Subject: Tape-guided AGV for tote transfer

Hello,

In our assembly plants people still push totes between the lines on hand carts. We want a tape-guided AGV that carries two totes and passes them sideways, under power, to and from our stations. The magnetic tape and the RFID tags are already on our floors. We will take 40 vehicles a year.

A tote is 600 x 600 mm and weighs up to 75 kg, so the payload is 150 kg. Each station stands to the right of the route and has two conveyors, 840 mm apart between centres. Their surface is 690 mm above the floor, within 5 mm. Each conveyor has an optical data coupler that faces the route, 660 mm up and 48 mm behind the conveyor's centre line. A tote must be off the vehicle within 6 seconds.

The route has straights that we want to run at 40 m/min, ramps of 2.5% and curves of 1.2 m radius. The vehicle may be 2,400 mm long and 1,050 mm wide, and may weigh 250 kg empty. It must work an 8-hour shift on one charge from our 24 V chargers, in dry halls at 5 to 35 °C. People walk on the same floor, so it has to satisfy ISO 3691-4. If one dies on the route, two people must be able to push it clear.

Our totes change every few years. Our own fitters should then be able to alter the part that carries them, with hand tools.

We are aiming at 22,000 euros a vehicle. You are a sheet-metal and machine shop, so please plan no moulds or dies for this job alone, and no more than two fitters and a hoist for assembly.

Kind regards,
Plant logistics

## Design

**What the route asks of the wheels**

I size the drive at the brief's limits: 250 kg empty plus 150 kg of load. With 5% for rolling resistance, a 2.5% ramp asks 400 x 9.81 x 0.075 = 294 N, or 11 N m at each of two 150 mm wheels. A 0.64 N m servo on a 30:1 gearbox of 90% efficiency gives 17 N m. At 3,000 rpm the wheel turns at 100 rpm, which is 47 m/min.

**A tractor under a rack**

One welded chassis under the whole load would be stiff, but the customer's fitters could not alter it. I split the vehicle. A short steel tractor holds drives, controls and console. It is clamped under the front of a pipe rack, which stands on four castors of its own and carries conveyors and batteries. Four block clamps and two plugs, one of them the batteries', part the two.

The drive wheels sit 480 mm apart under the tractor and steer by their difference in speed. A single steered wheel would need a steering motor and a slewing bearing as well. All four castors swivel, because the drive wheels themselves do not steer.

The price of a front drive is tail swing. The rear corner lies 1.61 m behind the axle, so at 1.2 m radius it swings out by √(1.66² + 1.61²) − 1.66 = 0.65 m. Drive wheels at mid-length would cut that to about 0.3 m. They would also split the drives from the controls and the console at the nose. I keep the front drive, slow the vehicle to 11 m/min in tight curves, and watch the tail.

**Keeping the drive wheels on the floor**

The front castors touch the floor 483 mm behind the drive axle. Over the crest of a 2.5% ramp a rigidly mounted drive wheel would hang 12 mm in the air. Each wheel therefore rides on a 10 mm steel swing arm with 20 mm of travel each way.

A spring of about 800 N acts 130 mm from the pivot and the wheel 200 mm from it. That gives 520 N, and with the unit's own weight about 610 N on the floor.

The arm's pivot lies behind the axle. Each brake holds 33 N m at the wheel, or 445 N at the floor, and this adds 445 x 75/200 = 167 N of wheel load. A pivot ahead of the axle would subtract the same 167 N, leave about 443 N, and the wheel would slide. As drawn it needs a friction of 445/777 = 0.57, to be tested.

Two 6204 bearings carry the wheel, so the gearbox sees torque only. With 900 N on the wheel, 40 mm outside the outer bearing, the 20 mm axle is stressed to 46 MPa, or under 140 with the notch at its collar, where C45 lasts at about 250. That bearing carries 1.7 kN of its static 6.5. The brakes are spring-applied, with a latching hand lever at each side of the body for pushing.

**Passing a tote sideways**

Each tote gets two toothed belts, 430 mm apart, driven by one shaft so that it travels straight. Powered rollers would need at least three under the tote at all times, about five a conveyor, each with bearings and a drive link.

A 75 kg tote at a friction of 0.25 asks 736 x 0.25 x 0.0302 = 5.6 N m. The 90 W gearmotor is set to 8.5 N m. At 60 rpm the belts run 190 mm/s, and a tote clears the 760 mm to the outer edge in 4.0 s.

The belts slide in polyethylene channels on 25 x 50 mm aluminium profile. Each strip is fixed in the middle and slotted at its ends. Over 15 K its far screw asks 325 x 0.00016 x 15 = 0.8 mm, and the slot gives 1.5 mm either way. The right-hand rim is a low sill that the tote passes over, and the data couplers look out through it.

Friction alone would have to hold a tote in a full stop. So the straps that tie each beam to its spacers reach out under the tote and stand up 6 mm from its side, two ahead and two behind, 25 mm over the belts. A 75 kg tote without any grip pushes on them with 75 x 890/277 = 241 N. Even on the top edge of one guide that is 241 x 0.0435 = 10.5 N m at its upper screw, or 155 MPa in the 25.4 x 4 mm of steel beside the hole, which yields at 235. Flared edges take in a tote that comes up to 15 mm out of line.

**The rack, and two rails that are steel**

The rack is 28 mm ribbed aluminium pipe in bought two-half clamp joints: sawn to length, bolted with one size of key, and easy to alter. A welded tube frame would have fewer parts but needs a welder for each change.

Two rails break the pattern. They alone carry the tractor's pitching moment into the rack, which I estimate at 205 N m each in a full stop. Ribbed pipe would see about 200 MPa, near its yield. A plain 28 x 4 steel tube has a section modulus of 1,594 mm³ and sees 129 of the 235 MPa at which it yields, and it fits the same clamps.

**Seeing the floor and the people on it**

The nose overhangs the front castors' contact by 0.93 m, so at the foot of a ramp the floor rises 23 mm under it. The tape sensor hangs at 35 mm and keeps 12 mm; its range begins at 10 mm, which it would miss by 1 mm if it hung at 32. Over the crest it stands 58 mm up, within its range of 60.

From 47 m/min, 0.14 s of reaction and braking at 2.2 m/s² take about 250 mm. The front scanner's protective field reaches 1,000 mm. It is tilted 7 degrees down, so that it also finds low obstacles. Below 0.3 m/s a sprung bumper suffices: 9 mm to trip, 18 until the brakes close and 20 to stop, out of 60 mm of stroke. A second scanner under the battery tray watches both flanks of the tail.

**Making forty a year without dies**

Flat and folded sheet does most of the work. The tractor is laser-cut S235, 4 mm for walls and floors and 6 mm where clamps and bumper load it, welded and powder coated. Threads are tapped straight into the thick plates; thin sheets mostly take clinch nuts. Covers are 2 mm DC01, and the deck and rim are polished 304.

Axles, housings and pivot parts are turned from bar, and the conveyors' end plates are cut and bored. Castors, joints, belts, pulleys, gearboxes and the electrical units are bought, except for one small navigation board, which is made to our own layout. Two sealed 12 V, 60 Ah lead-acid batteries serve instead of lithium, because the price aim matters more here than their 37 kg.

**Wiring, assembly and service**

The console's leads meet at one hub with a plug, the rack's at another plug on the left side, and the batteries at a third. Cables are tied to the pipes. The motor cables loop forward before they reach the chassis, which gives the arms their slack.

The chassis is welded first. The sprung drive set goes in from below, then electrics, covers and deck. The rack is built in a jig and lowered on. The console, the bumper blade and the batteries come last. Later, with the bumper blade off, the console draws out forwards, a motor leaves upwards through the deck, and a wheel comes out through the opening behind its side cover. An M8 eye lifts the tractor alone, with the rack off.

**Check against the brief**

Two things that I call for below have still to be designed, and the model that follows does not have them: the stops on the open side, and the larger batteries with their tray. Both must be in it before release.

- Payload 150 kg: to be load tested. The belts' drive has the torque, 8.5 N m against 5.6, and four castors rated 250 kg each stand under 400 kg. The pipes and joints between them are not yet worked out.
- Stations: met as drawn, unloaded. Belts at 691 mm, conveyors 840 mm apart, couplers 660 mm up and 48 mm behind centre. The sag of the pipes under full totes has to be worked out, then tested against the 5 mm; the belts start about 1 mm high, which leaves nearly 6 for it.
- Tote off in 6 s: met for the belts, 4.0 s at running speed. The stop that the open side still needs must open, and the belts start, in the other 2.0 s; to be tested.
- 40 m/min: met, 47.
- 2.5% ramps: torque and droop met, and tape sensing at steady speed: 35 − 23 = 12 mm at the foot, 35 + 23 = 58 mm over the crest, in a range of 10 to 60. That leaves 2 mm for the nose to dip in a hard stop; the dip has to be worked out, then tested.
- 1.2 m curves: to be tested. I estimate that a 1 m curve, laden, takes 119 of the 130 N m that the tyres can give. The outer wheel then works at (196 + 119/0.24)/2 x 0.075 = 26 N m, between its rated 17 and peak 43; for how long has to be worked out. If the tyres slide, the arms need stronger springs.
- Size: met, 2,179 x 923 mm of 2,400 x 1,050.
- Mass: about 202 of 250 kg by estimate, 214 with the larger batteries, and the totes' stops come on top; to be weighed.
- 8-hour shift: 1,440 Wh used to 80% at an assumed mean of 140 W gives 8.2 h. That is thin, and not shown: laden at 40 m/min the wheels alone ask 196 x 0.667/0.9 = 145 W. The customer must be asked for the hours on the move, and the batteries sized by them. At 5 °C lead-acid gives about 15% less, so 7.0 h: missed. Two batteries of at least 80 Ah must take their place: 1,920 x 0.85 x 0.8 / 140 = 9.3 h, for some 12 kg more and a larger tray. That tray has to be worked out, with its hold-down, the cables over it and the way by which a battery leaves. Age may take a seventh of those hours before the batteries fall short and must be exchanged.
- Chargers, tape and tags: open. The charge socket is fused at 25 A; the customer must be asked for the chargers' plug, current and lead-acid setting, and for the types of tape and tag.
- 5 to 35 °C: met for the belt strips, missed for the batteries, which fall short of the shift at 5 °C. Their capacity there is to be tested. How warm the drivers' bays get at 35 °C has to be worked out.
- ISO 3691-4: missed as long as the open side has no stop; the rest is to be assessed.
- Pushing by hand: about 200 N on the level and 294 up a ramp, plus gearbox drag; to be tested.
- Alterable rack: met. The pipework is bolted, and the rim is four angles, each screwed to its own posts or stays. For a new rack length the rim needs only two new long sides, where welded corners would ask for a whole new rim. A new tote width needs eight new guides, of two screws each.
- Price: not costed; before release it has to be, against the 22,000 euros. Sawn pipe, bought joints, lead-acid batteries and one motor per conveyor serve it.
- No moulds or dies: met. The belt strips' channel, 20.6 mm wide and 1.4 deep, is milled into 5 mm flat strip, as an extruded section of our own would need a die. Two fitters and a hoist: to be tried on the first build.

One weak spot that I accept: forward travel only, as the brief asks for no more. The 0.65 m tail swing stays open until the customer confirms that the route leaves room for it. Nor do I accept that the open side has no gate, as a 75 kg tote could fall on someone there: each conveyor needs a stop that opens only for a transfer, at the cost of an actuator and its wiring. Its place at the sill, its drive and its interlock with the transfer have to be worked out. In a full stop with one almost empty tote aboard, the brakes give 890/207 = 4.3 m/s², so the tote needs a friction of 0.44 on the belts, which has to be tested with the real totes. Where that friction is lacking, the tote slides 6 mm, or 12 if it lay against the guides behind it, and the fixed guides hold it; how they bear the knock of a full tote, up to 241 x 0.012 = 2.9 J, has to be worked out and tested too, and they must be padded or thicker if it bends them.

design.py (build123d, millimetres) builds the pieces and their assembly, and ends with product, the parts list, where each made piece names the folder of its shop programs. Its other words: bodies: what moves as one, the first standing still; joins: how the copies of a body hold; joints: a tree, each at 0 in the pose drawn; stops: copies that meet at the end of a range; couples: gears, screws, belts and cables; followers: pushed along until they touch; rolls: how it runs on the floor; springs: their two ends; cables: drawn only; order: each copy with the way it comes from, and how far; show: about six seconds of the product at work; along: threaded on before the wire is fixed; carries: the load of its use; yearly: how many are made in a year; spec: the ratings, loads, sizes and flows of such a product; drives: what moves each axis; tools: tool points with their payload. Part 1 of 5:

FILE: design.py
"""Tape-guided AGV: a low tractor clamped under a rack of aluminium pipe with two side-transfer conveyors.

x is to the right, y to the rear, z up; y = 0 is the front face of the body.
"""

from contextlib import contextmanager
from math import acos, asin, atan2, ceil, cos, degrees, hypot, pi, radians, sin, sqrt, tan

from build123d import *


# ---------------------------------------------------------------- sizes

PITCH = {3: 0.5, 4: 0.7, 5: 0.8, 6: 1.0, 8: 1.25, 10: 1.5}
CLEAR = {3: 3.4, 4: 4.5, 5: 5.5, 6: 6.6, 8: 9, 10: 11}
SINK = {3: 7.2, 5: 11.2}  # countersinks
SUNK_HEAD = 6.72  # ISO 10642 M3
SLIP, PILOT = 0.03, 0.05  # clearances, taken off the shaft
TIGHT, BONDED = 0.01, 0.04  # interference of a bearing ring (k5, N7); play of a bonded seat
CLINCH = {3: (4.2, 6.3, 1.5), 4: (5.4, 7.9, 2), 5: (6.4, 8.7, 2), 6: (8.7, 11, 4)}  # self-clinching nuts: hole, body, height


def pairs(x, *ys):
    """Points left and right of the middle."""
    return [(side * x, y) for y in ys for side in (-1, 1)]


def polar(d, count, start=0):
    """Points on a bolt circle."""
    return [(d / 2 * cos(radians(start + k * 360 / count)), d / 2 * sin(radians(start + k * 360 / count))) for k in range(count)]


def about(centre, points):
    return [(centre[0] + u, centre[1] + v) for u, v in points]


# Body
HALF_W, BODY_L = 300, 740
SILL_Z = 45  # underside
SEAM_Z, NOSE_Z, DECK_Z, SLOPE = 139, 210, 360, 36
SKIN, PLATE, THICK = 2, 4, 6
SEAM = 1
RUN = (DECK_Z - NOSE_Z) / tan(radians(SLOPE))
CONSOLE_L = 255
CONSOLE_W = HALF_W - SKIN
CHEEK_PLAY = 1  # each side, for the two weldments and their paint
OUT_W = CONSOLE_W - CHEEK_PLAY
IN_W = OUT_W - PLATE
TOP_Z = DECK_Z - SKIN
UNDER_Z = TOP_Z - THICK
FLOOR_Z = SILL_Z + PLATE
TOP_Y = 222
BULKHEAD_Y = (262, 526)
BAY_Z = 124  # floor of the rear bay; the swing arms lie under it
REAR_Y = BODY_L - PLATE
GROMMET_D, GROMMET_BORE = 30, 24
MIDDLE_WAY_X, MOTOR_WAY_X, WAY_Z = 20, 150, 315
BULKHEAD_WAYS = pairs(MIDDLE_WAY_X, WAY_Z) + pairs(MOTOR_WAY_X, WAY_Z)
DECK_WAYS = [(-227, 690), (80, 690)]
SIDE_WAY, SIDE_SOCKET, SOCKET_HOLE = (556, 300), (556, 190), 30.5
SOCKET_FLANGE, SOCKET_SCREWS = 3, [(0, -29), (0, 29)]  # the isolator and both sockets are screwed on from outside
CHEEK_PEG, PEG_SLOT = (40, 160), (12, 7.4)  # a screw head in a slot carries the console's nose
CONSOLE_SCREWS = pairs(225, 238)
DECK_SHEET_W, DECK_SHEET_END = 584, 485
DECK_SCREWS = pairs(258, 280, 425)
# The deck's three sheets lift off with the rack in place
DECK_STRIP_W, MIDDLE_SCREWS = 62, pairs(85, 280, 470)
# Openings under them, as middle, width and length: a motor, its brake lever unscrewed, leaves by the first
MOTOR_HATCH, SIDE_HATCH, HATCH_R = ((0, 336), 180, 88), ((208, 375), 80, 196), 10
KEY_HOLE, SCREW_WAY = 12, 18  # over the motors' inner screws, and over each spring's top screw
REAR_HATCH, HATCH_LAP = ((0, 599), 192, 102), 14  # over the cables' lane; its cover carries the battery socket
REAR_HATCH_SCREWS = pairs((REAR_HATCH[1] + HATCH_LAP) / 2, 560, 625)
DOOR_AT, DOOR_W, DOOR_H, DOOR_LAP = (660, 236), 128, 192, 12  # one in each side, clear of the rack
DOOR_SCREWS = about(DOOR_AT, pairs((DOOR_W + DOOR_LAP) / 2, -60, 60))
WALL_X, WALL_Y = 205, 590  # the wall behind each door; the cables cross ahead of it
EYE_Y, BOSS_D, BOSS_H = 415, 66, 10  # the M8 eye, DIN 580, is rated 140 kg: it lifts the tractor with its rack off
BOSS_SCREWS = polar(48, 4, 45)
PLUG_AT = (8, 568)
PLUG_SCREWS = [(0, -12), (0, 12)]

# Console: x across, s up the slope from the nose
ON_SLOPE = Plane((0, 0, NOSE_Z), x_dir=(1, 0, 0), z_dir=(0, -sin(radians(SLOPE)), cos(radians(SLOPE))))
NOTCH_W, NOTCH_S = 120, 73
PANEL_AT, PANEL_W, PANEL_H = (-189, 135), 206, 198
PANEL_SCREWS = pairs(94, -90, 90)
DEVICE_HOLE = 22.3  # IEC 60947-5-1 panel hole
DEVICES = pairs(41, 38, -4, -46)
SCREEN_AT, SCREEN_W, SCREEN_H, BEZEL_H, SCREEN_DEEP = (53, 156), 200, 146, 6, 30
SCREEN_CUT = (192, 138)  # standard cut-out of a 7-inch panel
SCREEN_SCREWS = pairs(86, -25, 25)
COVER_W, COVER_H, COVER_T = 222, 156, 3
HINGE_X, HINGE_S, HINGE_H, HINGE_W = 100, 238, 10, 28
HINGE_SCREWS = pairs(9, 7.5)
NAMEPLATE_AT, NAMEPLATE_W, NAMEPLATE_H = (127, 31), 90, 54
NAMEPLATE_SCREWS = pairs(39, -21, 21)
LIGHT_AT, LIGHT_W, LIGHT_L, LIGHT_H = (243, 120), 92, 158, 28
LIGHT_BANDS, LIGHT_BAND = (-35, -7, 21), 23
LIGHT_SCREWS = [(0, -58), (0, 58)]
SOUNDER_AT, SOUNDER_W, SOUNDER_H, SOUNDER_DEEP, SOUNDER_EDGE = (-188, 174), 76, 70, 22, 14
SOUNDER_SCREWS = pairs(25, 0)
LEAD_HOLE = 12
HUB_AT, HUB_W, HUB_L, HUB_DEEP = (-71, 150), 30, 96, 20  # gathers the console's leads on one plug
HUB_STUDS = [(0, -55), (0, 55)]

# Scanner
SHELF_W, SHELF_Z, SHELF_L, SHELF_T = 117, 187, 70, 3
RIBBON_W, RIBBON_TOP = 58, 160
# The scanner looks down: its plane is under 200 from 160 ahead of the blade, under 144 from 620, and meets the floor at 1,780
SCAN_TILT, SCANNER_RISE, GUARD_NOTCH = 7, 9, 16
GUARD_BACK, GUARD_TOP, GUARD_ROOF = 68, 253, 20
ON_GUARD = Plane((0, GUARD_BACK, SHELF_Z), x_dir=(1, 0, 0), z_dir=(0, -cos(radians(SCAN_TILT)), -sin(radians(SCAN_TILT))))
GUARD_SCREWS = pairs(46, 14)
GUARD_WAY, GUARD_WAY_D = (-38, 16), 7
SCANNER_W, SCANNER_L, SCANNER_BASE, SCANNER_H = 66, 64, 26, 56
SCANNER_SCREWS = pairs(24, 16)
# A second scanner hangs head down under the battery tray, and watches both flanks of the tail 90 above the floor
TAIL_Z, TAIL_W, TAIL_ENDS, TAIL_SCREWS = 134, 70, (108, 156), pairs(24, 146)

# Bumper
BLADE_Y, BLADE_T, BLADE_Z, BLADE_H = -110, 10, 130, 76
BLADE_FLAT, BLADE_END, BLADE_SWEEP = 256, 56, 28
BLADE_BACK = BLADE_Y + BLADE_T
STROKE = 60  # laden, from 0.3 m/s: 9 to trip, 18 until the brakes close, 20 to stop; at any higher speed the scanner stops the vehicle first
ROD_X, ROD_Z, ROD_D = 152, 109, 16
BUSH_D, BUSH_L, BUSH_FLANGE, BUSH_T = 28, 37, 37, 6  # LMK16 flanged ball bush
BUSH_SCREWS = polar(38, 4, 45)
ROD_THREAD = (6, 14)
ROD_FLATS, ROD_FLAT_AT, ROD_FLAT_L = 13, 9, 12  # for a spanner
ROD_L = BUSH_L - BUSH_T - BLADE_BACK
BRACKET_X, BRACKET_T, BRACKET_H, GUIDE_LEG = 220, 3, 32, 35
BRACKET_SCREWS = (-8, 8)
GUIDE_SCREW, STOP_SCREW = 20, 17
STOP_X = BRACKET_X - BRACKET_T - 3
WHISKER_X, WHISKER_Y, WHISKER_Z, WHISKER_ANGLE, WHISKER_TIP = 100, -3, 160, 25, 5
SLIDE_AT, SLIDE_W, SLIDE_H, SLIDE_T = (168, 158), 90, 14, 3  # the rod's tip slides on polyethylene
SLIDE_SCREWS, SLIDE_THREAD = pairs(37, 0), 6.5
WHISKER_REACH = WHISKER_Y - BLADE_BACK - SLIDE_T - WHISKER_TIP
WHISKER_L = WHISKER_REACH / cos(radians(WHISKER_ANGLE))
WHISKER_SWING = ceil(degrees(acos((WHISKER_REACH - STROKE) / WHISKER_L))) - WHISKER_ANGLE
BUMPER_SPRING = dict(wire=1.5, outer=22, active_coils=14, free_length=128, fitted_length=-BLADE_BACK - BUSH_T)

# Floor sensors
HANGER_W, HANGER_NECK, HANGER_TOP, HANGER_BAR = 206, 144, 135, 17
HANGER_SCREWS = pairs(50, 127)
TAPE_Z, TAPE_H, TAPE_DEEP = 35, 26, 20  # 12 to 58 over the tape on 2.5% ramps; both sensors clear the floor at the foot of a 3% ramp
TAPE_SCREWS = pairs(55, TAPE_Z + TAPE_H / 2)
READER_Y, READER_W, READER_H, READER_PLATE = 120, 70, 14, 8
READER_WINDOW = (90, 116, 8)  # the plate lies on the front floor, and the reader hangs through it
READER_SCREWS, READER_PLATE_SCREWS = polar(76, 4, 45), pairs(52, -25, 25)
READER_WAY = (0, -48)

# Drive units; the _X sizes are measured out from the middle, but NECK_X inward from the gearbox's outer face
WHEEL_D, WHEEL_W, WHEEL_X, CORE_D = 150, 50, 240, 120
CORE_HOLES, CORE_HOLE_D = polar(76, 5, 36), 25
AXLE_Y, AXLE_Z, AXLE_D = 425, WHEEL_D / 2, 20
# The arms lead, so that braking presses the wheels down; each wheel carries 610 N, and 450 N at full droop
PIVOT_Y, PIVOT_Z, PIVOT_D, PIVOT_THREAD = 625, AXLE_Z, 20, (10, 20)
SPRING_Y, SPRING_X, SWING = 495, 174, 5.8
ARM_X, ARM_T = 198, 10
ARM_HALF = [(-46, 25), (-25, 46), (25, 46), (95, 30), (235, 30)]
ARM_OUTLINE = about((AXLE_Y, AXLE_Z), [(y, -z) for y, z in ARM_HALF] + ARM_HALF[::-1])
HOUSING_D, HOUSING_L, HOUSING_SPIGOT, HOUSING_NOSE, HOUSING_LIP = 84, 54, 56, 12, 3
HOUSING_EYE, HOUSING_SCREWS, HOUSING_THREADS = 40, polar(72, 4), {6: 14, 5: 12}
AXLE_BEARING = (20, 47, 14)  # 6204
BEARING_SEAT, BEARING_PLAY = AXLE_BEARING[1] + 0.02, 0.2  # H7: the outer rings slide in, between the lip and the gearbox's spigot
GEARBOX_SPIGOT, GEARBOX_RIM = 50, 3  # 60 mm servo flange: spigot 50, bolt circle 70, shaft 14
FLANGE_SCREWS = polar(70, 4, 45)
GEARBOX_X, GEARBOX_L, NECK_X, NECK_H = ARM_X - HOUSING_L, 80, 48, 88
COLLAR_X, COLLAR_D = ARM_X + HOUSING_NOSE - HOUSING_LIP, 26
COLLAR_L = WHEEL_X - WHEEL_W / 2 - COLLAR_X
BEARING_SPAN = COLLAR_X - GEARBOX_X - GEARBOX_RIM - BEARING_PLAY
BEARING_SPACER = (COLLAR_D, AXLE_D + 0.2, BEARING_SPAN - 2 * AXLE_BEARING[2])
AXLE_END, AXLE_THREAD = COLLAR_L + WHEEL_W - 1, 18
CLIP_GROOVE = (19, 1.3)  # DIN 471 for a 20 mm shaft
STUB_D, STUB_START, STUB_END = 14, BEARING_SPAN + 5, 125
WHEEL_KEY = (6, 36, COLLAR_L + 24)  # DIN 6885: width, length, middle
STUB_KEY = (5, 30, -90)
KEY_DEPTH = {5: 3, 6: 3.5}
HUB_KEY_DEPTH = {4: 1.8, 5: 2.3, 6: 2.8}
OUTPUT_ENDS, COUPLING_Z = (3 - GEARBOX_L, -8), NECK_H - 20
MOTOR_L, BRAKE_L, ENCODER_L, RATIO = 80, 30, 23, 30
LEVER_Z, LEVER_T, LEVER_L, LEVER_EYE, LEVER_SWING = 22, 4, 190, 44, 12  # hand release of the brake
LEVER_SLOT = ((445, 267), 100, 36)
PIVOT_BOSS_D, PIVOT_BOSS_ENDS, PIVOT_FLANGE, PIVOT_FLANGE_T = 36, (-44, 16), 64, 8
PIVOT_SCREWS = polar(50, 3)
BRONZE_D, BRONZE_L, BRONZE_RIM = 26, 20, 3
END_PLAY, PIVOT_FLOAT = 0.4, 2  # the shaft is screwed to the left cap; it floats in the right one
CAP_HOLE, CAP_PLAY, CAP_L, CAP_FLOOR, CAP_FLANGE, CAP_T = 30, 0.2, 24, 8, 56, 6
CAP_SCREWS = polar(44, 3)
PIVOT_L = 2 * (OUT_W - CAP_FLOOR) - PIVOT_FLOAT
MIDDLE_SPACER_L = 2 * (ARM_X + PIVOT_BOSS_ENDS[0] - BRONZE_RIM - END_PLAY)
SPACER_TUBE = (25, 2)
CLAMP_COLLAR_X, CLAMP_COLLAR_D, CLAMP_COLLAR_L = ARM_X + PIVOT_BOSS_ENDS[1] + BRONZE_RIM + END_PLAY, 40, 15
COLLAR_SCREW, COLLAR_SEAT = (15, CLAMP_COLLAR_L / 2), 5
SEAT_L, SEAT_W, SEAT_H, SEAT_RECESS, SEAT_HOLE = 48, 2 * (ARM_X - SPRING_X), 24, (41, 2), 19
SEAT_SCREWS, SEAT_THREAD = (-15, 15), 12
SEAT_Z = PIVOT_Z + SEAT_H / 2 - SEAT_RECESS[1]
ARM_SPRING = dict(wire=5.5, outer=40, active_coils=12, free_length=148, fitted_length=105)
CUP_Z = SEAT_Z + ARM_SPRING["fitted_length"]
PAD_D, PAD_T, WIDE_WASHER = 26, 5, (30, 10.5, 2.5)
STOP_GAP = round((PIVOT_Y - SPRING_Y + PAD_D / 2) * tan(radians(SWING)), 1)
CUP_D, CUP_T, SLEEVE_D, SLEEVE_L = 44, 5, PAD_D, CUP_Z - SEAT_Z - STOP_GAP - PAD_T
PAD_Z = PIVOT_Z - SEAT_H / 2 - STOP_GAP - PAD_T
GUIDE_BOLT, CUP_THREADS = 100, (39, 18)  # the bolt has 8 in the cup's lower thread while the spring is still free, and draws it 28.5 shut
DROOP_TUBE, DROOP_L = (14, 1.5), CUP_Z - SLEEVE_L - PAD_Z
LUG_Z, LUG_T, LUG_W = CUP_Z + CUP_T, 10, 54
ARCH_W, ARCH_TOP, ARCH_LAP = 164, 185, 18  # the wheel comes out through it
ARCH_SCREWS = about((AXLE_Y, 0), pairs((ARCH_W + ARCH_LAP) / 2, 70, 170))

# Electrical plates
STAND_OFF, PANEL_T = 10, 5
FRONT_PANEL_Y, FRONT_PANEL_W, FRONT_PANEL_L = 156, 560, 128
FRONT_PANEL_Z = FLOOR_Z + STAND_OFF
FRONT_PANEL_SCREWS = pairs(271, -55, 55)
RAIL_X, RAIL_L, RAIL_H = (-182, 168), 180, 7.5  # 35 mm top-hat rail, EN 60715
RAIL_SCREWS = pairs(70, 0)
BOARD_X, BOARD_W, BOARD_L, BOARD_T = -14, 150, 100, 1.6
BOARD_Z = FRONT_PANEL_Z + STAND_OFF
BOARD_SCREWS = pairs(70, -45, 45)
BOARD_PLUGS = {"supply": (-52, 40), "bus": (48, 40), "reader": (45, -42), "sounder": (-45, -42), "tape": (0, -42)}
# Flat units with a screw in each of two ears: width, height, depth
FLAT_UNITS = {"Wheel driver": (90, 120, 40), "Fuse block": (26, 150, 36), "Contactor": (26, 90, 50), "Conveyor driver": (44, 100, 30)}
UNIT_EAR = 7
# On the walls behind the doors: y, and the sides
WALL_UNITS = {"Wheel driver": (674, (-1, 1)), "Fuse block": (612, (1,)), "Contactor": (612, (-1,))}
# Units on the rails: width, length, height, place
RAIL_UNITS = {"Terminal block": (80, 60, 45, -215), "Converter": (40, 90, 95, -152), "Safety relay": (23, 100, 105, -118),
              "PLC": (120, 90, 75, 142), "Safety controller": (45, 100, 105, 230)}

# Rack: 28 mm aluminium pipe with four dovetail ribs
PIPE_D, PIPE_CORE, PIPE_BORE, RIB_ROOT, RIB_TOP = 28, 23.4, 20, 8.4, 10.4
POST_X, INNER_X, FRONT_Y, BACK_Y = 440, 345, 215, 2015
SUB_Z, LOW_Z, HIGH_Z = 265, 381, 614
STATIONS = (770, 1440)
LOW_FRAME_Y, LEG_Y = 780, (1060, 1710)
DECK_RAIL_X, DECK_CLAMP_Y = 133, (315, 435)
DECK_RAIL_WALL = 4  # plain steel tube: these two rails carry the tractor's pitching moment into the rack
MIDDLE_RAIL_X, TOP_RAIL_X = (-165, -16, 133), (-310, -108, 58)
TOP_RAIL_END = 440  # the top rails end short of the front belt, so that its return run crosses no pipe
MODULE_Y, BEARERS = (695, 1535), (-95, 75)  # the conveyors, and the cross pipes under each
DIAGONAL_GAP = 72
OVERHANG = 17
STUB_X, STUB_Y = (255, 355), 94
JOINT_D, JOINT_GAP, JOINT_SEAT = 33, 0.6, 9.5
JOINTS = {90: (21, 28, 50), 45: (33, 44, 68)}  # bolt, socket floor and mouth, from the other pipe's axis
BRACE_LEG, BRACE_W, BRACE_T, BRACE_BOLT = 85, 22, 20, 21
CLAMP_W, CLAMP_H, CLAMP_L, CLAMP_PITCH, CLAMP_SINK = 59, 21, 30, 40, 5  # DIN 3015 block clamp, group 4
RIM_TOP, RIM_H, RIM_W, RIM_T = 708, 46, 32, 1.5
SILL_TOP, SILL_LOW, SILL_W = 682, 640, 39  # its flange closes the nip of each belt to 5 mm
RIM_PLAY, RIM_HOLE, RIM_WASHER = 2.5, 12.5, (21, 8.4, 4)  # each side of the rim finds its place on its own posts or stays, over 2 mm any way
STAY_Y = {"Left stay": (360, 825, 1405, 1870), "Right stay": (360, 1030, 1200, 1870)}  # the sill's screws lie beside the totes' paths
REAR_STOP_Z = 684
INSERT_RIM = 2
POST_TOP = RIM_TOP - RIM_T - INSERT_RIM
RIM_X, RIM_Y = POST_X + JOINT_D / 2 + RIM_PLAY, (BACK_Y - FRONT_Y + PIPE_D) / 2 + RIM_PLAY
RACK_Y = (FRONT_Y + BACK_Y) / 2
SOCKET = JOINTS[90][1]
DECK_RAIL_L = STATIONS[0] - FRONT_Y - 2 * SOCKET
PIPES = {
    "Front post": POST_TOP - LOW_Z + OVERHANG,
    "Rear post": POST_TOP - SUB_Z + OVERHANG,
    "Cross pipe": 2 * (POST_X - SOCKET),
    "Long rail": BACK_Y - FRONT_Y - 2 * SOCKET,
    "Inner cross pipe": 2 * (INNER_X - SOCKET),
    "Middle rail": STATIONS[1] - STATIONS[0] - 2 * SOCKET,
    "Upright": HIGH_Z - LOW_Z - 2 * SOCKET,
    "Outer leg": LOW_Z - SOCKET - SUB_Z + OVERHANG,
    "Inner leg": LOW_Z - SUB_Z - 2 * SOCKET,
    "Castor rail": BACK_Y - LOW_FRAME_Y - 2 * SOCKET,
    "Top rail": TOP_RAIL_END - FRONT_Y - SOCKET,
    "Left stay": POST_TOP - HIGH_Z - SOCKET,
    "Right stay": SILL_TOP - RIM_T - INSERT_RIM - HIGH_Z - SOCKET,
    "Diagonal": (HIGH_Z - LOW_Z) * sqrt(2) - 2 * JOINTS[45][1],
    "Box stub": FRONT_Y - SOCKET - STUB_Y,
}

# Button box
BOX_AT, BOX_W, BOX_L, BOX_WALL = (315, 146), 144, 96, 3
BOX_Z, BOX_FOOT, BOX_BASE, BOX_LID = HIGH_Z + PIPE_D / 2, 3, 8, 45
BOX_FIX_Y = (128, 157)
STUB_FIX = [FRONT_Y - SOCKET - y for y in BOX_FIX_Y]
BOX_SCREWS = pairs(63, -39, 39)
BOX_STOP, BOX_START = (-26, 2), (27, 2)
BOX_WAY, BOX_WAY_D = (8, 22), 20
BOX_SIDE_SCREW = (-12, 7)
TIE_X = (39, 118, 210)

# Castors and batteries
LIP_Y, LIP_CLAMP_X = 88, 312  # the front beam's front lip is clamped to the low cross pipe
CASTOR_Y, CASTOR_H, CASTOR_D, CASTOR_W, TRAIL = (LOW_FRAME_Y + LIP_Y, 1850), 190, 150, 46, 40
CASTOR_SCREWS = pairs(40, -30, 30)
CROWN_R = 40  # a crowned tread bears on 13 mm of its width, and swivels easily under load
FOOT_GUARD, FOOT_GUARD_L = (18, 30), 140  # a hoop round each wheel, between these heights
LIP_Z, LIP_W, HAT_L = SUB_Z - CLAMP_H, 64, 800
BEAM_IN, BEAM_T = 100, 3
TRAY_Y, TRAY_W, TRAY_T, TRAY_Z, TRAY_FLANGE = 1475, 196, 3, 163, 30
TRAY_X, HANGER_X, HANGER_L, HANGER_CLAMP_Y = 375, 309, 180, 60
TRAY_BOLTS = pairs(330, -HANGER_CLAMP_Y, HANGER_CLAMP_Y)
TRAY_TIE_X, TIE_HOLE_D, TIE_HOLE_UP = (-300, -150), 5, 12  # in the front flange, from its edge
TAIL_CABLE_D, TAIL_CABLE_UP = 4.5, 6
BATTERY_X, BATTERY_W, BATTERY_L, BATTERY_H = (-157, 83), 230, 170, 180
BATTERY_Z = TRAY_Z + TRAY_T
BATTERY_TAPER, BATTERY_PLAY = 4, 1
POLES, POLE_FLOOR, POLE_TOP, POLE_THREAD = pairs(92, 68), BATTERY_H - 18, BATTERY_H - 12, 11  # M6 inserts
RING_T, RING_L, RING_BARREL = 1.5, 22, 7
TIE_ROD_X, TIE_ROD_L, HOLD_DOWN_Y = (-284, 210), 200, 20
FUSE_X = 270
FUSE_SCREWS = [(0, -42), (0, 42)]

# Conveyors
LANE_GAP = 430
PROFILE_W, PROFILE_H, SLOT_Z = 25, 50, 12.5
SLOT_MOUTH, SLOT_LIP, SLOT_W, SLOT_DEEP, PROFILE_VOID = 7, 2, 11, 7, (15, 10)
LANE_Z = HIGH_Z + CLAMP_H + PROFILE_H / 2
LANE_L, SPACER_X = 710, 195
SPACER_L = LANE_GAP - PROFILE_W
PULLEY_X, PULLEY_W, PULLEY_HUB, SHAFT_D = 390, 24.5, 19, 15
TEETH, TOOTH_PITCH, TOOTH_H = 38, 5, 1.2  # T5; the teeth of belts and pulleys are not drawn
PULLEY_D = round(TEETH * TOOTH_PITCH / pi - 0.85, 1)
BELT_W, BELT_T = 20, 2.2
BELT_R = PULLEY_D / 2 - TOOTH_H  # over the tips of its teeth
STRIP_W, STRIP_T, CHANNEL_W, CHANNEL_DEEP = PROFILE_W - 1, BELT_R - PROFILE_H / 2, BELT_W + 0.6, 1.4
STRIP_SCREWS, STRIP_SINK, STRIP_THREAD, CORE_THREAD = (-325, 0, 290), 0.8, 6.5, 18
# The middle screw fixes each strip. It grows and shrinks in slots under the outer two, which just touch and are set with thread locker
STRIP_FIX, STRIP_SLOTS, STRIP_FLOAT, STRIP_CONE = STRIP_SCREWS[1], STRIP_SCREWS[::2], 3, SUNK_HEAD + 2 * STRIP_SINK
STRAP_W, STRAP_T = 32, 4  # spreads the screws' load over the T-slots
# Each strap's shelf passes 2.8 under the tote, and its end stands up as a fixed guide with flared edges
TOTE_W, TOTE_PLAY, GUIDE_SHELF, GUIDE_TOP, GUIDE_FLARE = 600, 6, 28, 56, 10
GUIDE_FACE = (TOTE_W - LANE_GAP - PROFILE_W) / 2 + TOTE_PLAY  # from the lane beam
LANE_BEARING = (15, 28, 7)  # 6902
END_PLATE_T, END_PLATE_EYE, END_PLATE_R = 10, 24, 28  # 2.8 below the belt's back
CLAMP_PLATE_X, CLAMP_PLATE_W, CLAMP_PLATE_T, NUT_PLATE_T = (-243, 322), 60, 4, 6
DOWEL_D, DRIVE_DOWELS, IDLER_DOWELS = 6, (45, 147), (45, 80)  # from the pulley's axis
TAKE_UP = 8  # two jack screws set each idler, to 120 N in each run of its belt
JACK_X, JACK_W, JACK_H, JACK_T, JACK_OUT, JACK_SCREW = 275, 16, 44, 12, 7, 35
CLAMP_PLATE_SCREWS = pairs(15, -SLOT_Z, SLOT_Z)
# Size 050 planetary gearbox: body 50, spigot 35, four M4 on 44, shaft 12 with a 4 mm key
GEAR_D, GEAR_L, GEAR_SPIGOT, GEAR_RIM, GEAR_SHAFT, GEAR_THREAD = 50, 104, 35, 4, (12, 24.5), 8
GEAR_SCREWS, GEAR_NECK, GEAR_MOTOR = polar(44, 4, 45), GEAR_L - GEAR_D / 2, (54, 140)
JAW_D, JAW_L, JAW_HUB, JAW_Z = 30, 50, 18.5, 3.5  # size 14 jaw coupling; JAW_Z is from the drive plate
JAW_SCREWS = (JAW_HUB / 2, JAW_L - JAW_HUB / 2)
# The adapter pilots in the drive plate's eye, and encloses the coupling
ADAPTER_X, ADAPTER_H, ADAPTER_L, ADAPTER_LIP = (-25, 50), 50, 60, 2.5
ADAPTER_BORE, ADAPTER_EYE, ADAPTER_KEY_HOLE = 32, 20.5, 5
ADAPTER_SCREWS, ADAPTER_SINKS = [(38, -15), (38, 15)], {6: (11, 9), 4: (8, 36)}  # counterbores: diameter, depth
LANE_W = PROFILE_W + 2 * END_PLATE_T
DRIVE_SHAFT_L = LANE_GAP + LANE_W + JAW_Z + JAW_HUB
SHAFT_KEY = (5, 16, DRIVE_SHAFT_L - JAW_HUB / 2)
FLAT_L, FLAT_DEEP, DRIVE_FLATS = 16, 1, (LANE_W / 2, LANE_W / 2 + LANE_GAP)
DRIVE_REACH, IDLER_REACH = PULLEY_X + CLAMP_PLATE_X[0], PULLEY_X - CLAMP_PLATE_X[1]
EYE_T, EYE_L, EYE_LENS = 14, 32, 9
EYE_SCREWS = pairs(12, 0)
HOME_EYE = 88  # from the drive pulley's axis
COUPLER_Y, COUPLER_W, COUPLER_H, COUPLER_T = 48, 50, 30, 20  # from each conveyor's middle; it looks out through the sill
COUPLER_SCREWS, COUPLER_WINDOW = pairs(20, 0), (24, 12)

# ---------------------------------------------------------------- features

UP = (Align.CENTER, Align.CENTER, Align.MIN)
DOWN = (Align.CENTER, Align.CENTER, Align.MAX)
X, Y, Z = Vector(1, 0, 0), Vector(0, 1, 0), Vector(0, 0, 1)


def block(x0, x1, y0, y1, z0, z1, mode=Mode.ADD):
    with Locations((x0, y0, z0)):
        Box(x1 - x0, y1 - y0, z1 - z0, align=Align.MIN, mode=mode)


def rod(d, z0, z1, points=((0, 0),), plane=Plane.XY, mode=Mode.ADD):
    with Locations(plane.offset(z0)), Locations(*points):
        Cylinder(d / 2, z1 - z0, align=UP, mode=mode)


def bore(d, z0, z1, points=((0, 0),), plane=Plane.XY):
    rod(d, z0, z1, points, plane, Mode.SUBTRACT)


def tapped(m, depth, points=((0, 0),), plane=Plane.XY):
    """Blind threads below the plane, drilled three pitches deeper."""
    core = m - PITCH[m]
    drilled = depth + 3 * PITCH[m]
    bore(m, -depth, 0, points, plane)
    bore(core, -drilled, 0, points, plane)
    with Locations(plane.offset(-drilled)), Locations(*points):
        Cone(0, core / 2, core / 2 / tan(radians(59)), align=DOWN, mode=Mode.SUBTRACT)


def holes(d, points):
    """Round holes in the open sketch."""
    with Locations(*points):
        Circle(d / 2, mode=Mode.SUBTRACT)


def rectangle(x0, x1, y0, y1, mode=Mode.ADD):
    with Locations((x0, y0)):
        Rectangle(x1 - x0, y1 - y0, align=Align.MIN, mode=mode)


def outline(points, plane=Plane.XY):
    with BuildSketch(plane) as sketch:
        Polygon(*points, align=None)
    return sketch.sketch


def turned(points):
    """Revolves a half section of (radius, z) about z."""
    revolve(outline(points, Plane.XZ), Axis.Z)


def folded(line, t, r, plane):
    """Section of a folded sheet: one face runs along line, the metal lies to its left, r is the inside radius."""
    line = [Vector(*p) for p in line]
    ways = [(b - a).normalized() for a, b in zip(line, line[1:])]
    lefts = [Z.cross(w) for w in ways]
    other = [p + (a + b) * (t / (1 + a.dot(b))) for p, a, b in zip(line, lefts[:1] + lefts, lefts + lefts[-1:])]
    with BuildSketch(plane) as sketch:
        Polygon(*[(p.X, p.Y) for p in line + other[::-1]], align=None)
        for k in range(1, len(line) - 1):
            turns_left = ways[k - 1].cross(ways[k]).Z > 0
            for corner, radius in ((line[k], r + t * turns_left), (other[k], r + t * (not turns_left))):
                fillet(sketch.vertices().sort_by_distance(corner)[0], radius)
    return sketch.sketch


def keyseat(key, shaft_d):
    """DIN 6885 keyseat on the +x side of a shaft along z."""
    width, length, middle = key
    with BuildSketch(Plane.YZ.offset(shaft_d / 2 - KEY_DEPTH[width])) as sketch:
        with Locations((0, middle)):
            SlotOverall(length, width, rotation=90)
    extrude(sketch.sketch, amount=width, mode=Mode.SUBTRACT)


def keyed_bore(d, width, z0, z1):
    bore(d, z0, z1)
    block(0, d / 2 + HUB_KEY_DEPTH[width], -width / 2, width / 2, z0, z1, Mode.SUBTRACT)


def make_ring(outer, inner, length):
    with BuildPart() as part:
        with BuildSketch():
            Circle(outer / 2)
            Circle(inner / 2, mode=Mode.SUBTRACT)
        extrude(amount=length)
    return part.part


# ---------------------------------------------------------------- chassis


def make_side_plate():
    nose = UNDER_Z - (TOP_Y - THICK) * tan(radians(SLOPE))
    with BuildPart() as part:
        with BuildSketch():
            Polygon((THICK, SILL_Z), (BODY_L, SILL_Z), (BODY_L, UNDER_Z), (TOP_Y, UNDER_Z), (THICK, nose), align=None)
            holes(CAP_HOLE, [(PIVOT_Y, PIVOT_Z)])
            holes(5, about((PIVOT_Y, PIVOT_Z), CAP_SCREWS))
            for centre, width, height in (((AXLE_Y, 0), ARCH_W, 2 * ARCH_TOP), (DOOR_AT, DOOR_W, DOOR_H), LEVER_SLOT):
                with Locations(centre):
                    RectangleRounded(width, height, 8, mode=Mode.SUBTRACT)
            holes(4, [CHEEK_PEG] + ARCH_SCREWS + DOOR_SCREWS + about(SIDE_WAY, SOCKET_SCREWS) + about(SIDE_SOCKET, SOCKET_SCREWS))
            holes(SOCKET_HOLE, [SIDE_WAY, SIDE_SOCKET])
        extrude(amount=PLATE)
    return part.part


def make_wheel_cover():
    with BuildPart() as part:
        with BuildSketch():
            with Locations((AXLE_Y, SILL_Z)):
                RectangleRounded(ARCH_W + 2 * ARCH_LAP, ARCH_TOP + ARCH_LAP - SILL_Z, 8, align=(Align.CENTER, Align.MIN))
            holes(CLEAR[4], ARCH_SCREWS)
        extrude(amount=SKIN)
    return part.part


def make_front_plate():
    with BuildPart() as part:
        with BuildSketch():
            rectangle(-OUT_W, OUT_W, SILL_Z, SEAM_Z - SEAM / 2)
            for centre in pairs(ROD_X, ROD_Z):
                holes(BUSH_D + 0.4, [centre])
                holes(4, about(centre, BUSH_SCREWS))
            holes(5, pairs(BRACKET_X + GUIDE_SCREW, *(ROD_Z + z for z in BRACKET_SCREWS)) + HANGER_SCREWS)
        extrude(amount=THICK)
    return part.part


def make_bulkhead(foot=SILL_Z):
    with BuildPart() as part:
        with BuildSketch():
            rectangle(-IN_W, IN_W, foot, UNDER_Z)
            holes(GROMMET_D, BULKHEAD_WAYS)
        extrude(amount=PLATE)
    return part.part


def make_rear_bulkhead():
    return make_bulkhead(BAY_Z)


def unit_screws(name):
    reach = FLAT_UNITS[name][1] / 2 + UNIT_EAR
    return [(0, -reach), (0, reach)]


def make_driver_wall():
    with BuildPart() as part:
        with BuildSketch():
            rectangle(WALL_Y, REAR_Y, BAY_Z, UNDER_Z)
            for name, (y, _) in WALL_UNITS.items():
                holes(4, about((y, DOOR_AT[1]), unit_screws(name)))
        extrude(amount=PLATE)
    return part.part


def make_front_floor():
    with BuildPart() as part:
        with BuildSketch():
            rectangle(-IN_W, IN_W, THICK, BULKHEAD_Y[0])
            holes(4, about((0, FRONT_PANEL_Y), FRONT_PANEL_SCREWS))
            holes(CLEAR[4], about((0, READER_Y), READER_PLATE_SCREWS))
            with Locations((0, READER_Y)):
                RectangleRounded(*READER_WINDOW, mode=Mode.SUBTRACT)
        extrude(amount=PLATE)
    return part.part


def make_rear_floor():
    with BuildPart() as part:
        with BuildSketch():
            rectangle(-IN_W, IN_W, BULKHEAD_Y[1], REAR_Y)
            with Locations(*pairs((WALL_X + IN_W) / 2, DOOR_AT[0])), GridLocations(0, 24, 1, 5):
                SlotOverall(60, 6, mode=Mode.SUBTRACT)  # air inlet
        extrude(amount=PLATE)
    return part.part


def make_rear_plate():
    with BuildPart() as part:
        with BuildSketch():
            rectangle(-IN_W, IN_W, SILL_Z, UNDER_Z)
        extrude(amount=PLATE)
    return part.part


def deck_clamp_holes():
    return [(x + side * CLAMP_PITCH / 2, y) for x, y in pairs(DECK_RAIL_X, *DECK_CLAMP_Y) for side in (-1, 1)]


def make_top_plate():
    (x, y), *size = SIDE_HATCH
    with BuildPart() as part:
        with BuildSketch():
            rectangle(-OUT_W, OUT_W, TOP_Y, BODY_L)
            for centre, width, length in (MOTOR_HATCH, REAR_HATCH, SIDE_HATCH, ((-x, y), *size)):
                with Locations(centre):
                    RectangleRounded(width, length, HATCH_R, mode=Mode.SUBTRACT)
            holes(KEY_HOLE, [p for u, v in FLANGE_SCREWS if u < 0 for p in pairs(GEARBOX_X - NECK_X + u, AXLE_Y + v)])
            holes(SCREW_WAY, pairs(SPRING_X, SPRING_Y))
            holes(6, deck_clamp_holes())
            holes(5, CONSOLE_SCREWS + DECK_SCREWS + MIDDLE_SCREWS + about((0, EYE_Y), BOSS_SCREWS))
            holes(4, REAR_HATCH_SCREWS)
            holes(CLEAR[8], [(0, EYE_Y)])
            holes(GROMMET_D, DECK_WAYS)
        extrude(amount=THICK)
    return part.part


def make_spring_lug():
    with BuildPart() as part:
        with BuildSketch() as sketch:
            rectangle(SPRING_X - 25, IN_W, BULKHEAD_Y[1] - LUG_W, BULKHEAD_Y[1])
            fillet(sketch.vertices().sort_by_distance((0, 0, 0))[0], 20)
            holes(CLEAR[10], [(SPRING_X, SPRING_Y)])
        extrude(amount=LUG_T)
    return part.part


def make_scanner_shelf():
    with BuildPart() as part:
        extrude(folded([(SHELF_L, SHELF_Z), (0, SHELF_Z), (0, SEAM_Z - SEAM / 2)], SHELF_T, SHELF_T, Plane.YZ), amount=SHELF_W / 2, both=True)
        with BuildSketch(Plane.XZ):
            with Locations((0, RIBBON_TOP - 20)):
                RectangleRounded(RIBBON_W, 40, 3)
        extrude(amount=-SHELF_T, mode=Mode.SUBTRACT)
        bore(CLINCH[5][0], SHELF_Z - SHELF_T, SHELF_Z, GUARD_SCREWS)
    return part.part


def make_scanner_guard():
    """Its back leans forward, which tilts the scanner; the scanner's nose dips into a notch of its foot."""
    foot, roof, height = SHELF_W / 2 - 2, SCANNER_W / 2 + 3, GUARD_TOP - SHELF_Z
    with BuildPart() as part:
        line = [(SHELF_T + 2, SHELF_Z), (GUARD_BACK, SHELF_Z), (GUARD_BACK - height * tan(radians(SCAN_TILT)), GUARD_TOP), (GUARD_ROOF, GUARD_TOP)]
        extrude(folded(line, SKIN, SKIN, Plane.YZ), amount=foot, both=True)
        half = [(foot, -1), (foot, 10), (roof, height - 10), (roof, height + 10)]
        extrude(outline(half + [(-x, s) for x, s in half[::-1]], ON_GUARD), amount=GUARD_BACK, both=True, mode=Mode.INTERSECT)
        fillet(part.edges().filter_by(Axis.Z).group_by(Axis.Z)[-1], 10)
        block(1 - roof, roof - 1, 0, GUARD_NOTCH, SHELF_Z, SHELF_Z + SKIN, Mode.SUBTRACT)
        bore(CLEAR[5], SHELF_Z, SHELF_Z + SKIN, GUARD_SCREWS)
        bore(CLEAR[3], 0, SKIN, about((0, SCANNER_RISE), SCANNER_SCREWS), ON_GUARD)
        bore(GUARD_WAY_D, 0, SKIN, [GUARD_WAY], ON_GUARD)
    return part.part


def deck_panel(half_width):
    """One of the sheets that lie side by side on the deck, in the open sketch."""
    with Locations((0, CONSOLE_L + SEAM)):
        RectangleRounded(2 * half_width, DECK_SHEET_END - CONSOLE_L - SEAM, 1, align=(Align.CENTER, Align.MIN))


def make_deck_sheet():
    with BuildPart() as part:
        with BuildSketch():
            deck_panel(DECK_RAIL_X - DECK_STRIP_W / 2 - SEAM / 2)
            holes(CLEAR[5], MIDDLE_SCREWS)
            holes(BOSS_D + 8, [(0, EYE_Y)])
        extrude(amount=SKIN)
    return part.part


def make_deck_strip():
    with BuildPart() as part:
        with BuildSketch():
            deck_panel(DECK_STRIP_W / 2)
            holes(CLEAR[6], pairs(CLAMP_PITCH / 2, *DECK_CLAMP_Y))
        extrude(amount=SKIN)
    return part.part


def make_deck_hatch():
    """The right one; turned over, it is the left one."""
    inner, outer = DECK_RAIL_X + DECK_STRIP_W / 2 + SEAM / 2, DECK_SHEET_W / 2
    with BuildPart() as part:
        with BuildSketch():
            with Locations(((inner + outer) / 2, 0)):
                deck_panel((outer - inner) / 2)
            holes(CLEAR[5], DECK_SCREWS[1::2])
        extrude(amount=SKIN)
    return part.part


def make_rear_hatch():
    centre, width, length = REAR_HATCH
    with BuildPart() as part:
        with BuildSketch():
            with Locations(centre):
                RectangleRounded(width + 2 * HATCH_LAP, length + 2 * HATCH_LAP, 8)
            holes(CLEAR[4], REAR_HATCH_SCREWS)
            holes(CLINCH[3][0], about(PLUG_AT, PLUG_SCREWS))
        extrude(amount=SKIN)
    return part.part


def make_side_door():
    with BuildPart() as part:
        with BuildSketch():
            with Locations(DOOR_AT):
                RectangleRounded(DOOR_W + 2 * DOOR_LAP, DOOR_H + 2 * DOOR_LAP, 8)
            with Locations(*about(DOOR_AT, [(0, 70)])), GridLocations(0, 12, 1, 4):
                SlotOverall(100, 5, mode=Mode.SUBTRACT)  # air outlet
            holes(CLEAR[4], DOOR_SCREWS)
        extrude(amount=SKIN)
    return part.part


def make_eye_boss():
    r = BOSS_D / 2
    with BuildPart() as part:
        turned([(4, 0), (r - 0.5, 0), (r, 0.5), (r, BOSS_H - 2), (r - 2, BOSS_H), (4, BOSS_H)])
        with Locations(Plane.XY.offset(BOSS_H)), Locations(*BOSS_SCREWS):
            CounterSinkHole(CLEAR[5] / 2, SINK[5] / 2, counter_sink_angle=90)
    return part.part


# ---------------------------------------------------------------- console


def console_line():
    return [(CONSOLE_L, DECK_Z), (RUN, DECK_Z), (0, NOSE_Z), (0, SEAM_Z + SEAM / 2)]


def console_nuts():
    hinges = [p for side in (-1, 1) for p in about((SCREEN_AT[0] + side * HINGE_X, HINGE_S), HINGE_SCREWS)]
    return {4: about(PANEL_AT, PANEL_SCREWS), 3: about(NAMEPLATE_AT, NAMEPLATE_SCREWS) + hinges}


def make_console():
    with BuildPart() as part:
        extrude(folded(console_line(), SKIN, SKIN, Plane.YZ), amount=CONSOLE_W, both=True)
        with BuildSketch(ON_SLOPE):
            rectangle(-NOTCH_W / 2, NOTCH_W / 2, -100, NOTCH_S)
            with Locations(PANEL_AT):
                RectangleRounded(PANEL_W - 40, PANEL_H - 40, 5)
            with Locations(SCREEN_AT):
                Rectangle(*SCREEN_CUT)
        extrude(amount=-2 * SKIN, mode=Mode.SUBTRACT)
        block(-NOTCH_W / 2, NOTCH_W / 2, -1, 10, SEAM_Z, NOSE_Z + 10, Mode.SUBTRACT)
        for m, points in console_nuts().items():
            bore(CLINCH[m][0], -SKIN, 0, points, ON_SLOPE)
        for d, points in ((CLEAR[4], about(LIGHT_AT, LIGHT_SCREWS)), (LEAD_HOLE, [LIGHT_AT]), (3, about(HUB_AT, HUB_STUDS))):
            bore(d, -SKIN, 0, points, ON_SLOPE)
        for d, points in ((CLEAR[4], about(SOUNDER_AT, SOUNDER_SCREWS)), (LEAD_HOLE, [SOUNDER_AT]), (12.2, pairs(WHISKER_X, WHISKER_Z))):
            bore(d, -SKIN, 0, points, Plane.XZ)
        bore(CLEAR[5], TOP_Z, DECK_Z, CONSOLE_SCREWS)
    return part.part


def make_cheek():
    with BuildPart() as part:
        with BuildSketch() as sketch:
            Polygon(*console_line(), (CONSOLE_L, SEAM_Z + SEAM / 2), align=None)
            fillet([sketch.vertices().sort_by_distance(corner)[0] for corner in console_line()[1:3]], 2 * SKIN)
            with Locations(CHEEK_PEG):
                SlotOverall(*PEG_SLOT, mode=Mode.SUBTRACT)
        extrude(amount=SKIN)
    return part.part


def make_button_plate():
    with BuildPart() as part:
        with BuildSketch():
            RectangleRounded(PANEL_W, PANEL_H, 3)
            holes(CLEAR[4], PANEL_SCREWS)
            holes(DEVICE_HOLE, DEVICES)
        extrude(amount=SKIN)
    return part.part


def make_nameplate():
    with BuildPart() as part:
        with BuildSketch():
            RectangleRounded(NAMEPLATE_W, NAMEPLATE_H, 1.5)
            holes(CLEAR[3], NAMEPLATE_SCREWS)
        extrude(amount=1)
    return part.part


def make_screen_cover():
    with BuildPart() as part:
        with BuildSketch():
            RectangleRounded(COVER_W, COVER_H, 3)
        extrude(amount=COVER_T)
    return part.part


def make_screen_clamp():
    x, back = SCREEN_SCREWS[1][0], -SCREEN_DEEP - SKIN
    with BuildPart() as part:
        extrude(folded([(x - 8, back), (x + 16, back), (x + 16, -SKIN)], SKIN, SKIN, Plane.XZ), amount=35, both=True)
        bore(CLEAR[4], back, -SCREEN_DEEP, SCREEN_SCREWS[1::2])
    return part.part


# ---------------------------------------------------------------- bumper and floor sensors


def slide_screws():
    return [p for centre in pairs(*SLIDE_AT) for p in about(centre, SLIDE_SCREWS)]


def make_bumper_blade():
    end = (BLADE_FLAT + BLADE_END * cos(radians(BLADE_SWEEP)), BLADE_Y + BLADE_END * sin(radians(BLADE_SWEEP)))
    line = [(-end[0], end[1]), (-BLADE_FLAT, BLADE_Y), (BLADE_FLAT, BLADE_Y), end]
    with BuildPart() as part:
        extrude(folded(line, BLADE_T, 1.5 * BLADE_T, Plane.XY.offset(BLADE_Z)), amount=BLADE_H / 2, both=True)
        corners = [e for e in part.edges().filter_by(GeomType.LINE) if abs(e.length - BLADE_T) < 0.01 and abs(e.center().X) > BLADE_FLAT + 30]
        chamfer(corners, 5)
        bore(CLEAR[6], -BLADE_BACK, -BLADE_Y, pairs(ROD_X, ROD_Z), Plane.XZ)
        bore(5, -BLADE_BACK, -BLADE_Y, pairs(STOP_X + STOP_SCREW, *(ROD_Z + z for z in BRACKET_SCREWS)), Plane.XZ)
        tapped(3, SLIDE_THREAD, slide_screws(), Plane((0, BLADE_BACK, 0), x_dir=-X, z_dir=Y))
    return part.part


def make_slide_pad():
    with BuildPart() as part:
        Box(SLIDE_W, SLIDE_H, SLIDE_T, align=UP)
        with Locations(Plane.XY.offset(SLIDE_T)), Locations(*SLIDE_SCREWS):
            CounterSinkHole(CLEAR[3] / 2, SINK[3] / 2, counter_sink_angle=90)
    return part.part

def make_bracket(leg, screw):
    with BuildPart() as part:
        extrude(folded([(0, leg), (0, 0), (screw + 12, 0)], BRACKET_T, BRACKET_T, Plane.XY), amount=BRACKET_H / 2, both=True)
        bore(CLEAR[5], -BRACKET_T, 0, [(screw, z) for z in BRACKET_SCREWS], Plane.XZ)
    return part.part


def make_guide_bracket():
    return make_bracket(GUIDE_LEG, GUIDE_SCREW)


def make_stop_bracket():
    return make_bracket(-BLADE_BACK - STROKE, STOP_SCREW)


def make_bar(d, length, m, depth):
    """A length of ground shaft, chamfered and tapped at both ends."""
    with BuildPart() as part:
        rod(d, 0, length)
        chamfer(part.edges().filter_by(GeomType.CIRCLE), 0.5)
        tapped(m, depth, plane=Plane.XY.offset(length))
        tapped(m, depth, plane=Plane((0, 0, 0), z_dir=-Z))
    return part.part


def make_guide_rod():
    with BuildPart() as part:
        add(make_bar(ROD_D, ROD_L, *ROD_THREAD))
        with Locations(*[(x, 0, ROD_FLAT_AT) for x, _ in pairs((ROD_FLATS + ROD_D) / 2, 0)]):
            Box(ROD_D, ROD_D, ROD_FLAT_L, mode=Mode.SUBTRACT)
    return part.part


def make_rod_washer():
    return make_ring(24, CLEAR[6], PLATE)


def make_spring(spring):
    return make_ring(spring["outer"], spring["outer"] - 2 * spring["wire"], spring["fitted_length"])


def make_bumper_spring():
    return make_spring(BUMPER_SPRING)


def make_sensor_hanger():
    with BuildPart() as part:
        with BuildSketch() as sketch:
            rectangle(-HANGER_W / 2, HANGER_W / 2, HANGER_TOP - HANGER_BAR, HANGER_TOP)
            rectangle(-HANGER_NECK / 2, HANGER_NECK / 2, TAPE_Z, HANGER_TOP)
            fillet(sketch.vertices(), 2)
            holes(CLEAR[5], HANGER_SCREWS)
            holes(4, TAPE_SCREWS)
        extrude(amount=THICK)
    return part.part


def make_reader_plate():
    with BuildPart() as part:
        with BuildSketch():
            RectangleRounded(124, 132, 8)
            holes(4, READER_PLATE_SCREWS + READER_SCREWS)
            holes(LEAD_HOLE, [READER_WAY])
        extrude(amount=READER_PLATE)
    return part.part


# ---------------------------------------------------------------- drive units


def arm_screws():
    return about((AXLE_Y, AXLE_Z), HOUSING_SCREWS) + about((PIVOT_Y, PIVOT_Z), PIVOT_SCREWS) + [(SPRING_Y + y, PIVOT_Z) for y in SEAT_SCREWS]


def make_swing_arm():
    with BuildPart() as part:
        with BuildSketch() as sketch:
            Polygon(*ARM_OUTLINE, align=None)
            fillet(sketch.vertices(), 10)
            holes(HOUSING_SPIGOT, [(AXLE_Y, AXLE_Z)])
            holes(PIVOT_BOSS_D, [(PIVOT_Y, PIVOT_Z)])
            holes(CLEAR[6], arm_screws())
        extrude(amount=ARM_T)
    return part.part


def make_bearing_housing():
    r, spigot, seat, pilot, eye = HOUSING_D / 2, (HOUSING_SPIGOT - PILOT) / 2, BEARING_SEAT / 2, GEARBOX_SPIGOT / 2, HOUSING_EYE / 2
    back, lip = -HOUSING_L, HOUSING_NOSE - HOUSING_LIP
    with BuildPart() as part:
        turned([(pilot + 0.5, back), (r - 1, back), (r, back + 1), (r, -1), (r - 1, 0), (spigot, 0), (spigot, HOUSING_NOSE - 1),
                (spigot - 1, HOUSING_NOSE), (eye, HOUSING_NOSE), (eye, lip), (seat, lip), (seat, back + GEARBOX_RIM + 1),
                (seat + 0.5, back + GEARBOX_RIM + 0.5), (pilot, back + GEARBOX_RIM + 0.5), (pilot, back + 0.5)])
        tapped(6, HOUSING_THREADS[6], HOUSING_SCREWS)
        tapped(5, HOUSING_THREADS[5], FLANGE_SCREWS, Plane((0, 0, back), x_dir=X, z_dir=-Z))
    return part.part


def make_bearing_spacer():
    outer, inner, length = BEARING_SPACER
    with BuildPart() as part:
        rod(outer, 0, length)
        chamfer(part.edges().filter_by(GeomType.CIRCLE), 0.5)
        bore(inner, 0, length)
    return part.part


def make_axle():
    r, stub, seat, end = (AXLE_D + TIGHT) / 2, (STUB_D - SLIP) / 2, (AXLE_D - SLIP) / 2, AXLE_END
    with BuildPart() as part:
        turned([(0, -STUB_END), (stub - 1, -STUB_END), (stub, 1 - STUB_END), (stub, -STUB_START), (r - 1, -STUB_START), (r, 1 - STUB_START),
                (r, 0), (COLLAR_D / 2, 0), (COLLAR_D / 2, COLLAR_L), (seat, COLLAR_L), (seat, end - 1), (seat - 1, end), (0, end)])
        with BuildSketch(Plane.XY.offset(-BEARING_SPAN)):
            Circle(r + 1)
            Circle(CLIP_GROOVE[0] / 2, mode=Mode.SUBTRACT)
        extrude(amount=-CLIP_GROOVE[1], mode=Mode.SUBTRACT)
        keyseat(WHEEL_KEY, AXLE_D)
        keyseat(STUB_KEY, STUB_D)
        tapped(8, AXLE_THREAD, plane=Plane.XY.offset(end))
    return part.part


def make_wheel_core():
    with BuildPart() as part:
        rod(CORE_D, 0, WHEEL_W)
        bore(AXLE_D, 0, WHEEL_W)
        chamfer(part.edges().filter_by(GeomType.CIRCLE), 1)
        keyed_bore(AXLE_D, WHEEL_KEY[0], 0, WHEEL_W)
        bore(CORE_HOLE_D, 0, WHEEL_W, CORE_HOLES)
    return part.part


def make_wheel_washer():
    return make_ring(34, CLEAR[8], PLATE)


def make_pivot_boss():
    (a, b), r, flange, seat = PIVOT_BOSS_ENDS, (PIVOT_BOSS_D - PILOT) / 2, PIVOT_FLANGE / 2, BRONZE_D / 2
    with BuildPart() as part:
        turned([(seat + 0.5, a), (r - 1, a), (r, a + 1), (r, -PIVOT_FLANGE_T), (flange, -PIVOT_FLANGE_T), (flange, 0), (r, 0),
                (r, b - 1), (r - 1, b), (seat + 0.5, b), (seat, b - 0.5), (seat, a + 0.5)])
        bore(6, -PIVOT_FLANGE_T, 0, PIVOT_SCREWS)
    return part.part


def make_pivot_shaft():
    return make_bar(PIVOT_D, PIVOT_L, *PIVOT_THREAD)


def make_middle_spacer():
    return make_ring(SPACER_TUBE[0], SPACER_TUBE[0] - 2 * SPACER_TUBE[1], MIDDLE_SPACER_L)


def make_pivot_cap():
    """Goes through the side plate from outside, onto the end of the pivot shaft; z = 0 lies on the plate."""
    r, spigot, eye, clear = CAP_FLANGE / 2, (CAP_HOLE - CAP_PLAY) / 2, (PIVOT_D + PILOT) / 2, CLEAR[10] / 2
    with BuildPart() as part:
        turned([(eye + 1, -CAP_L), (spigot - 1, -CAP_L), (spigot, 1 - CAP_L), (spigot, 0), (r, 0), (r, CAP_T - 0.5), (r - 0.5, CAP_T),
                (clear, CAP_T), (clear, -CAP_FLOOR), (eye, -CAP_FLOOR), (eye, 1 - CAP_L)])
        bore(CLEAR[5], 0, CAP_T, CAP_SCREWS)
    return part.part


def make_droop_sleeve():
    return make_ring(DROOP_TUBE[0], DROOP_TUBE[0] - 2 * DROOP_TUBE[1], DROOP_L)


def make_spring_seat():
    with BuildPart() as part:
        Box(SEAT_W, SEAT_L, SEAT_H)
        with Locations((0, 0, SEAT_H / 2)):
            CounterBoreHole(SEAT_HOLE / 2, SEAT_RECESS[0] / 2, SEAT_RECESS[1])
        tapped(6, SEAT_THREAD, [(y, 0) for y in SEAT_SCREWS], Plane.YZ.offset(SEAT_W / 2))
    return part.part


def make_spring_cup():
    """The guide bolt goes into its lower thread, the screw through the lug into its upper one."""
    r, sleeve = CUP_D / 2, SLEEVE_D / 2
    with BuildPart() as part:
        turned([(0, -SLEEVE_L), (sleeve - 0.5, -SLEEVE_L), (sleeve, 0.5 - SLEEVE_L), (sleeve, 0), (r, 0), (r, CUP_T - 0.5), (r - 0.5, CUP_T), (0, CUP_T)])
        tapped(10, CUP_THREADS[0], plane=Plane((0, 0, -SLEEVE_L), z_dir=-Z))
        tapped(10, CUP_THREADS[1], plane=Plane.XY.offset(CUP_T))
    return part.part


def make_arm_spring():
    return make_spring(ARM_SPRING)


def make_stop_pad():
    return make_ring(PAD_D, DROOP_TUBE[0] + 0.2, PAD_T)


# ---------------------------------------------------------------- electrical plates


def make_front_panel():
    with BuildPart() as part:
        with BuildSketch():
            RectangleRounded(FRONT_PANEL_W, FRONT_PANEL_L, 5)
            holes(CLEAR[4], FRONT_PANEL_SCREWS)
            holes(4, [p for x in RAIL_X for p in about((x, 0), RAIL_SCREWS)])
            holes(4.2, about((BOARD_X, 0), BOARD_SCREWS))
        extrude(amount=PANEL_T)
    return part.part


def make_navigation_board():
    with BuildPart() as part:
        with BuildSketch():
            Rectangle(BOARD_W, BOARD_L)
            holes(3.2, BOARD_SCREWS)
        extrude(amount=BOARD_T)
    return part.part


# ---------------------------------------------------------------- rack


def rib_corners():
    """Root and top corner of the rib that points along +y."""
    return (RIB_ROOT / 2, sqrt(PIPE_CORE**2 - RIB_ROOT**2) / 2), (RIB_TOP / 2, sqrt(PIPE_D**2 - RIB_TOP**2) / 2)


def pipe_section(plane=Plane.XY):
    root, top = rib_corners()
    with BuildSketch() as rib:
        with BuildLine():
            Polyline((-top[0], top[1]), (-root[0], root[1]), (0, 0), root, top)
            ThreePointArc(top, (0, PIPE_D / 2), (-top[0], top[1]))
        make_face()
    with BuildSketch(plane) as sketch:
        Circle(PIPE_CORE / 2)
        with PolarLocations(0, 4):
            add(rib.sketch)
    return sketch.sketch


def make_pipe(name):
    with BuildPart() as part:
        extrude(pipe_section(), amount=PIPES[name])
        bore(PIPE_BORE, 0, PIPES[name])
    return part.part


def make_deck_rail():
    return make_ring(PIPE_D, PIPE_D - 2 * DECK_RAIL_WALL, DECK_RAIL_L)


def make_box_stub():
    with BuildPart() as part:
        add(make_pipe("Box stub"))
        bore(4, 0, PIPE_D, [(0, z) for z in STUB_FIX], Plane.YZ)
    return part.part


def rim_section(top, low, flange=RIM_W):
    """An angle whose inner face of the web lies on 0 and whose flange points to +."""
    return folded([(flange, top), (-RIM_T, top), (-RIM_T, low)], RIM_T, RIM_T, Plane.YZ)
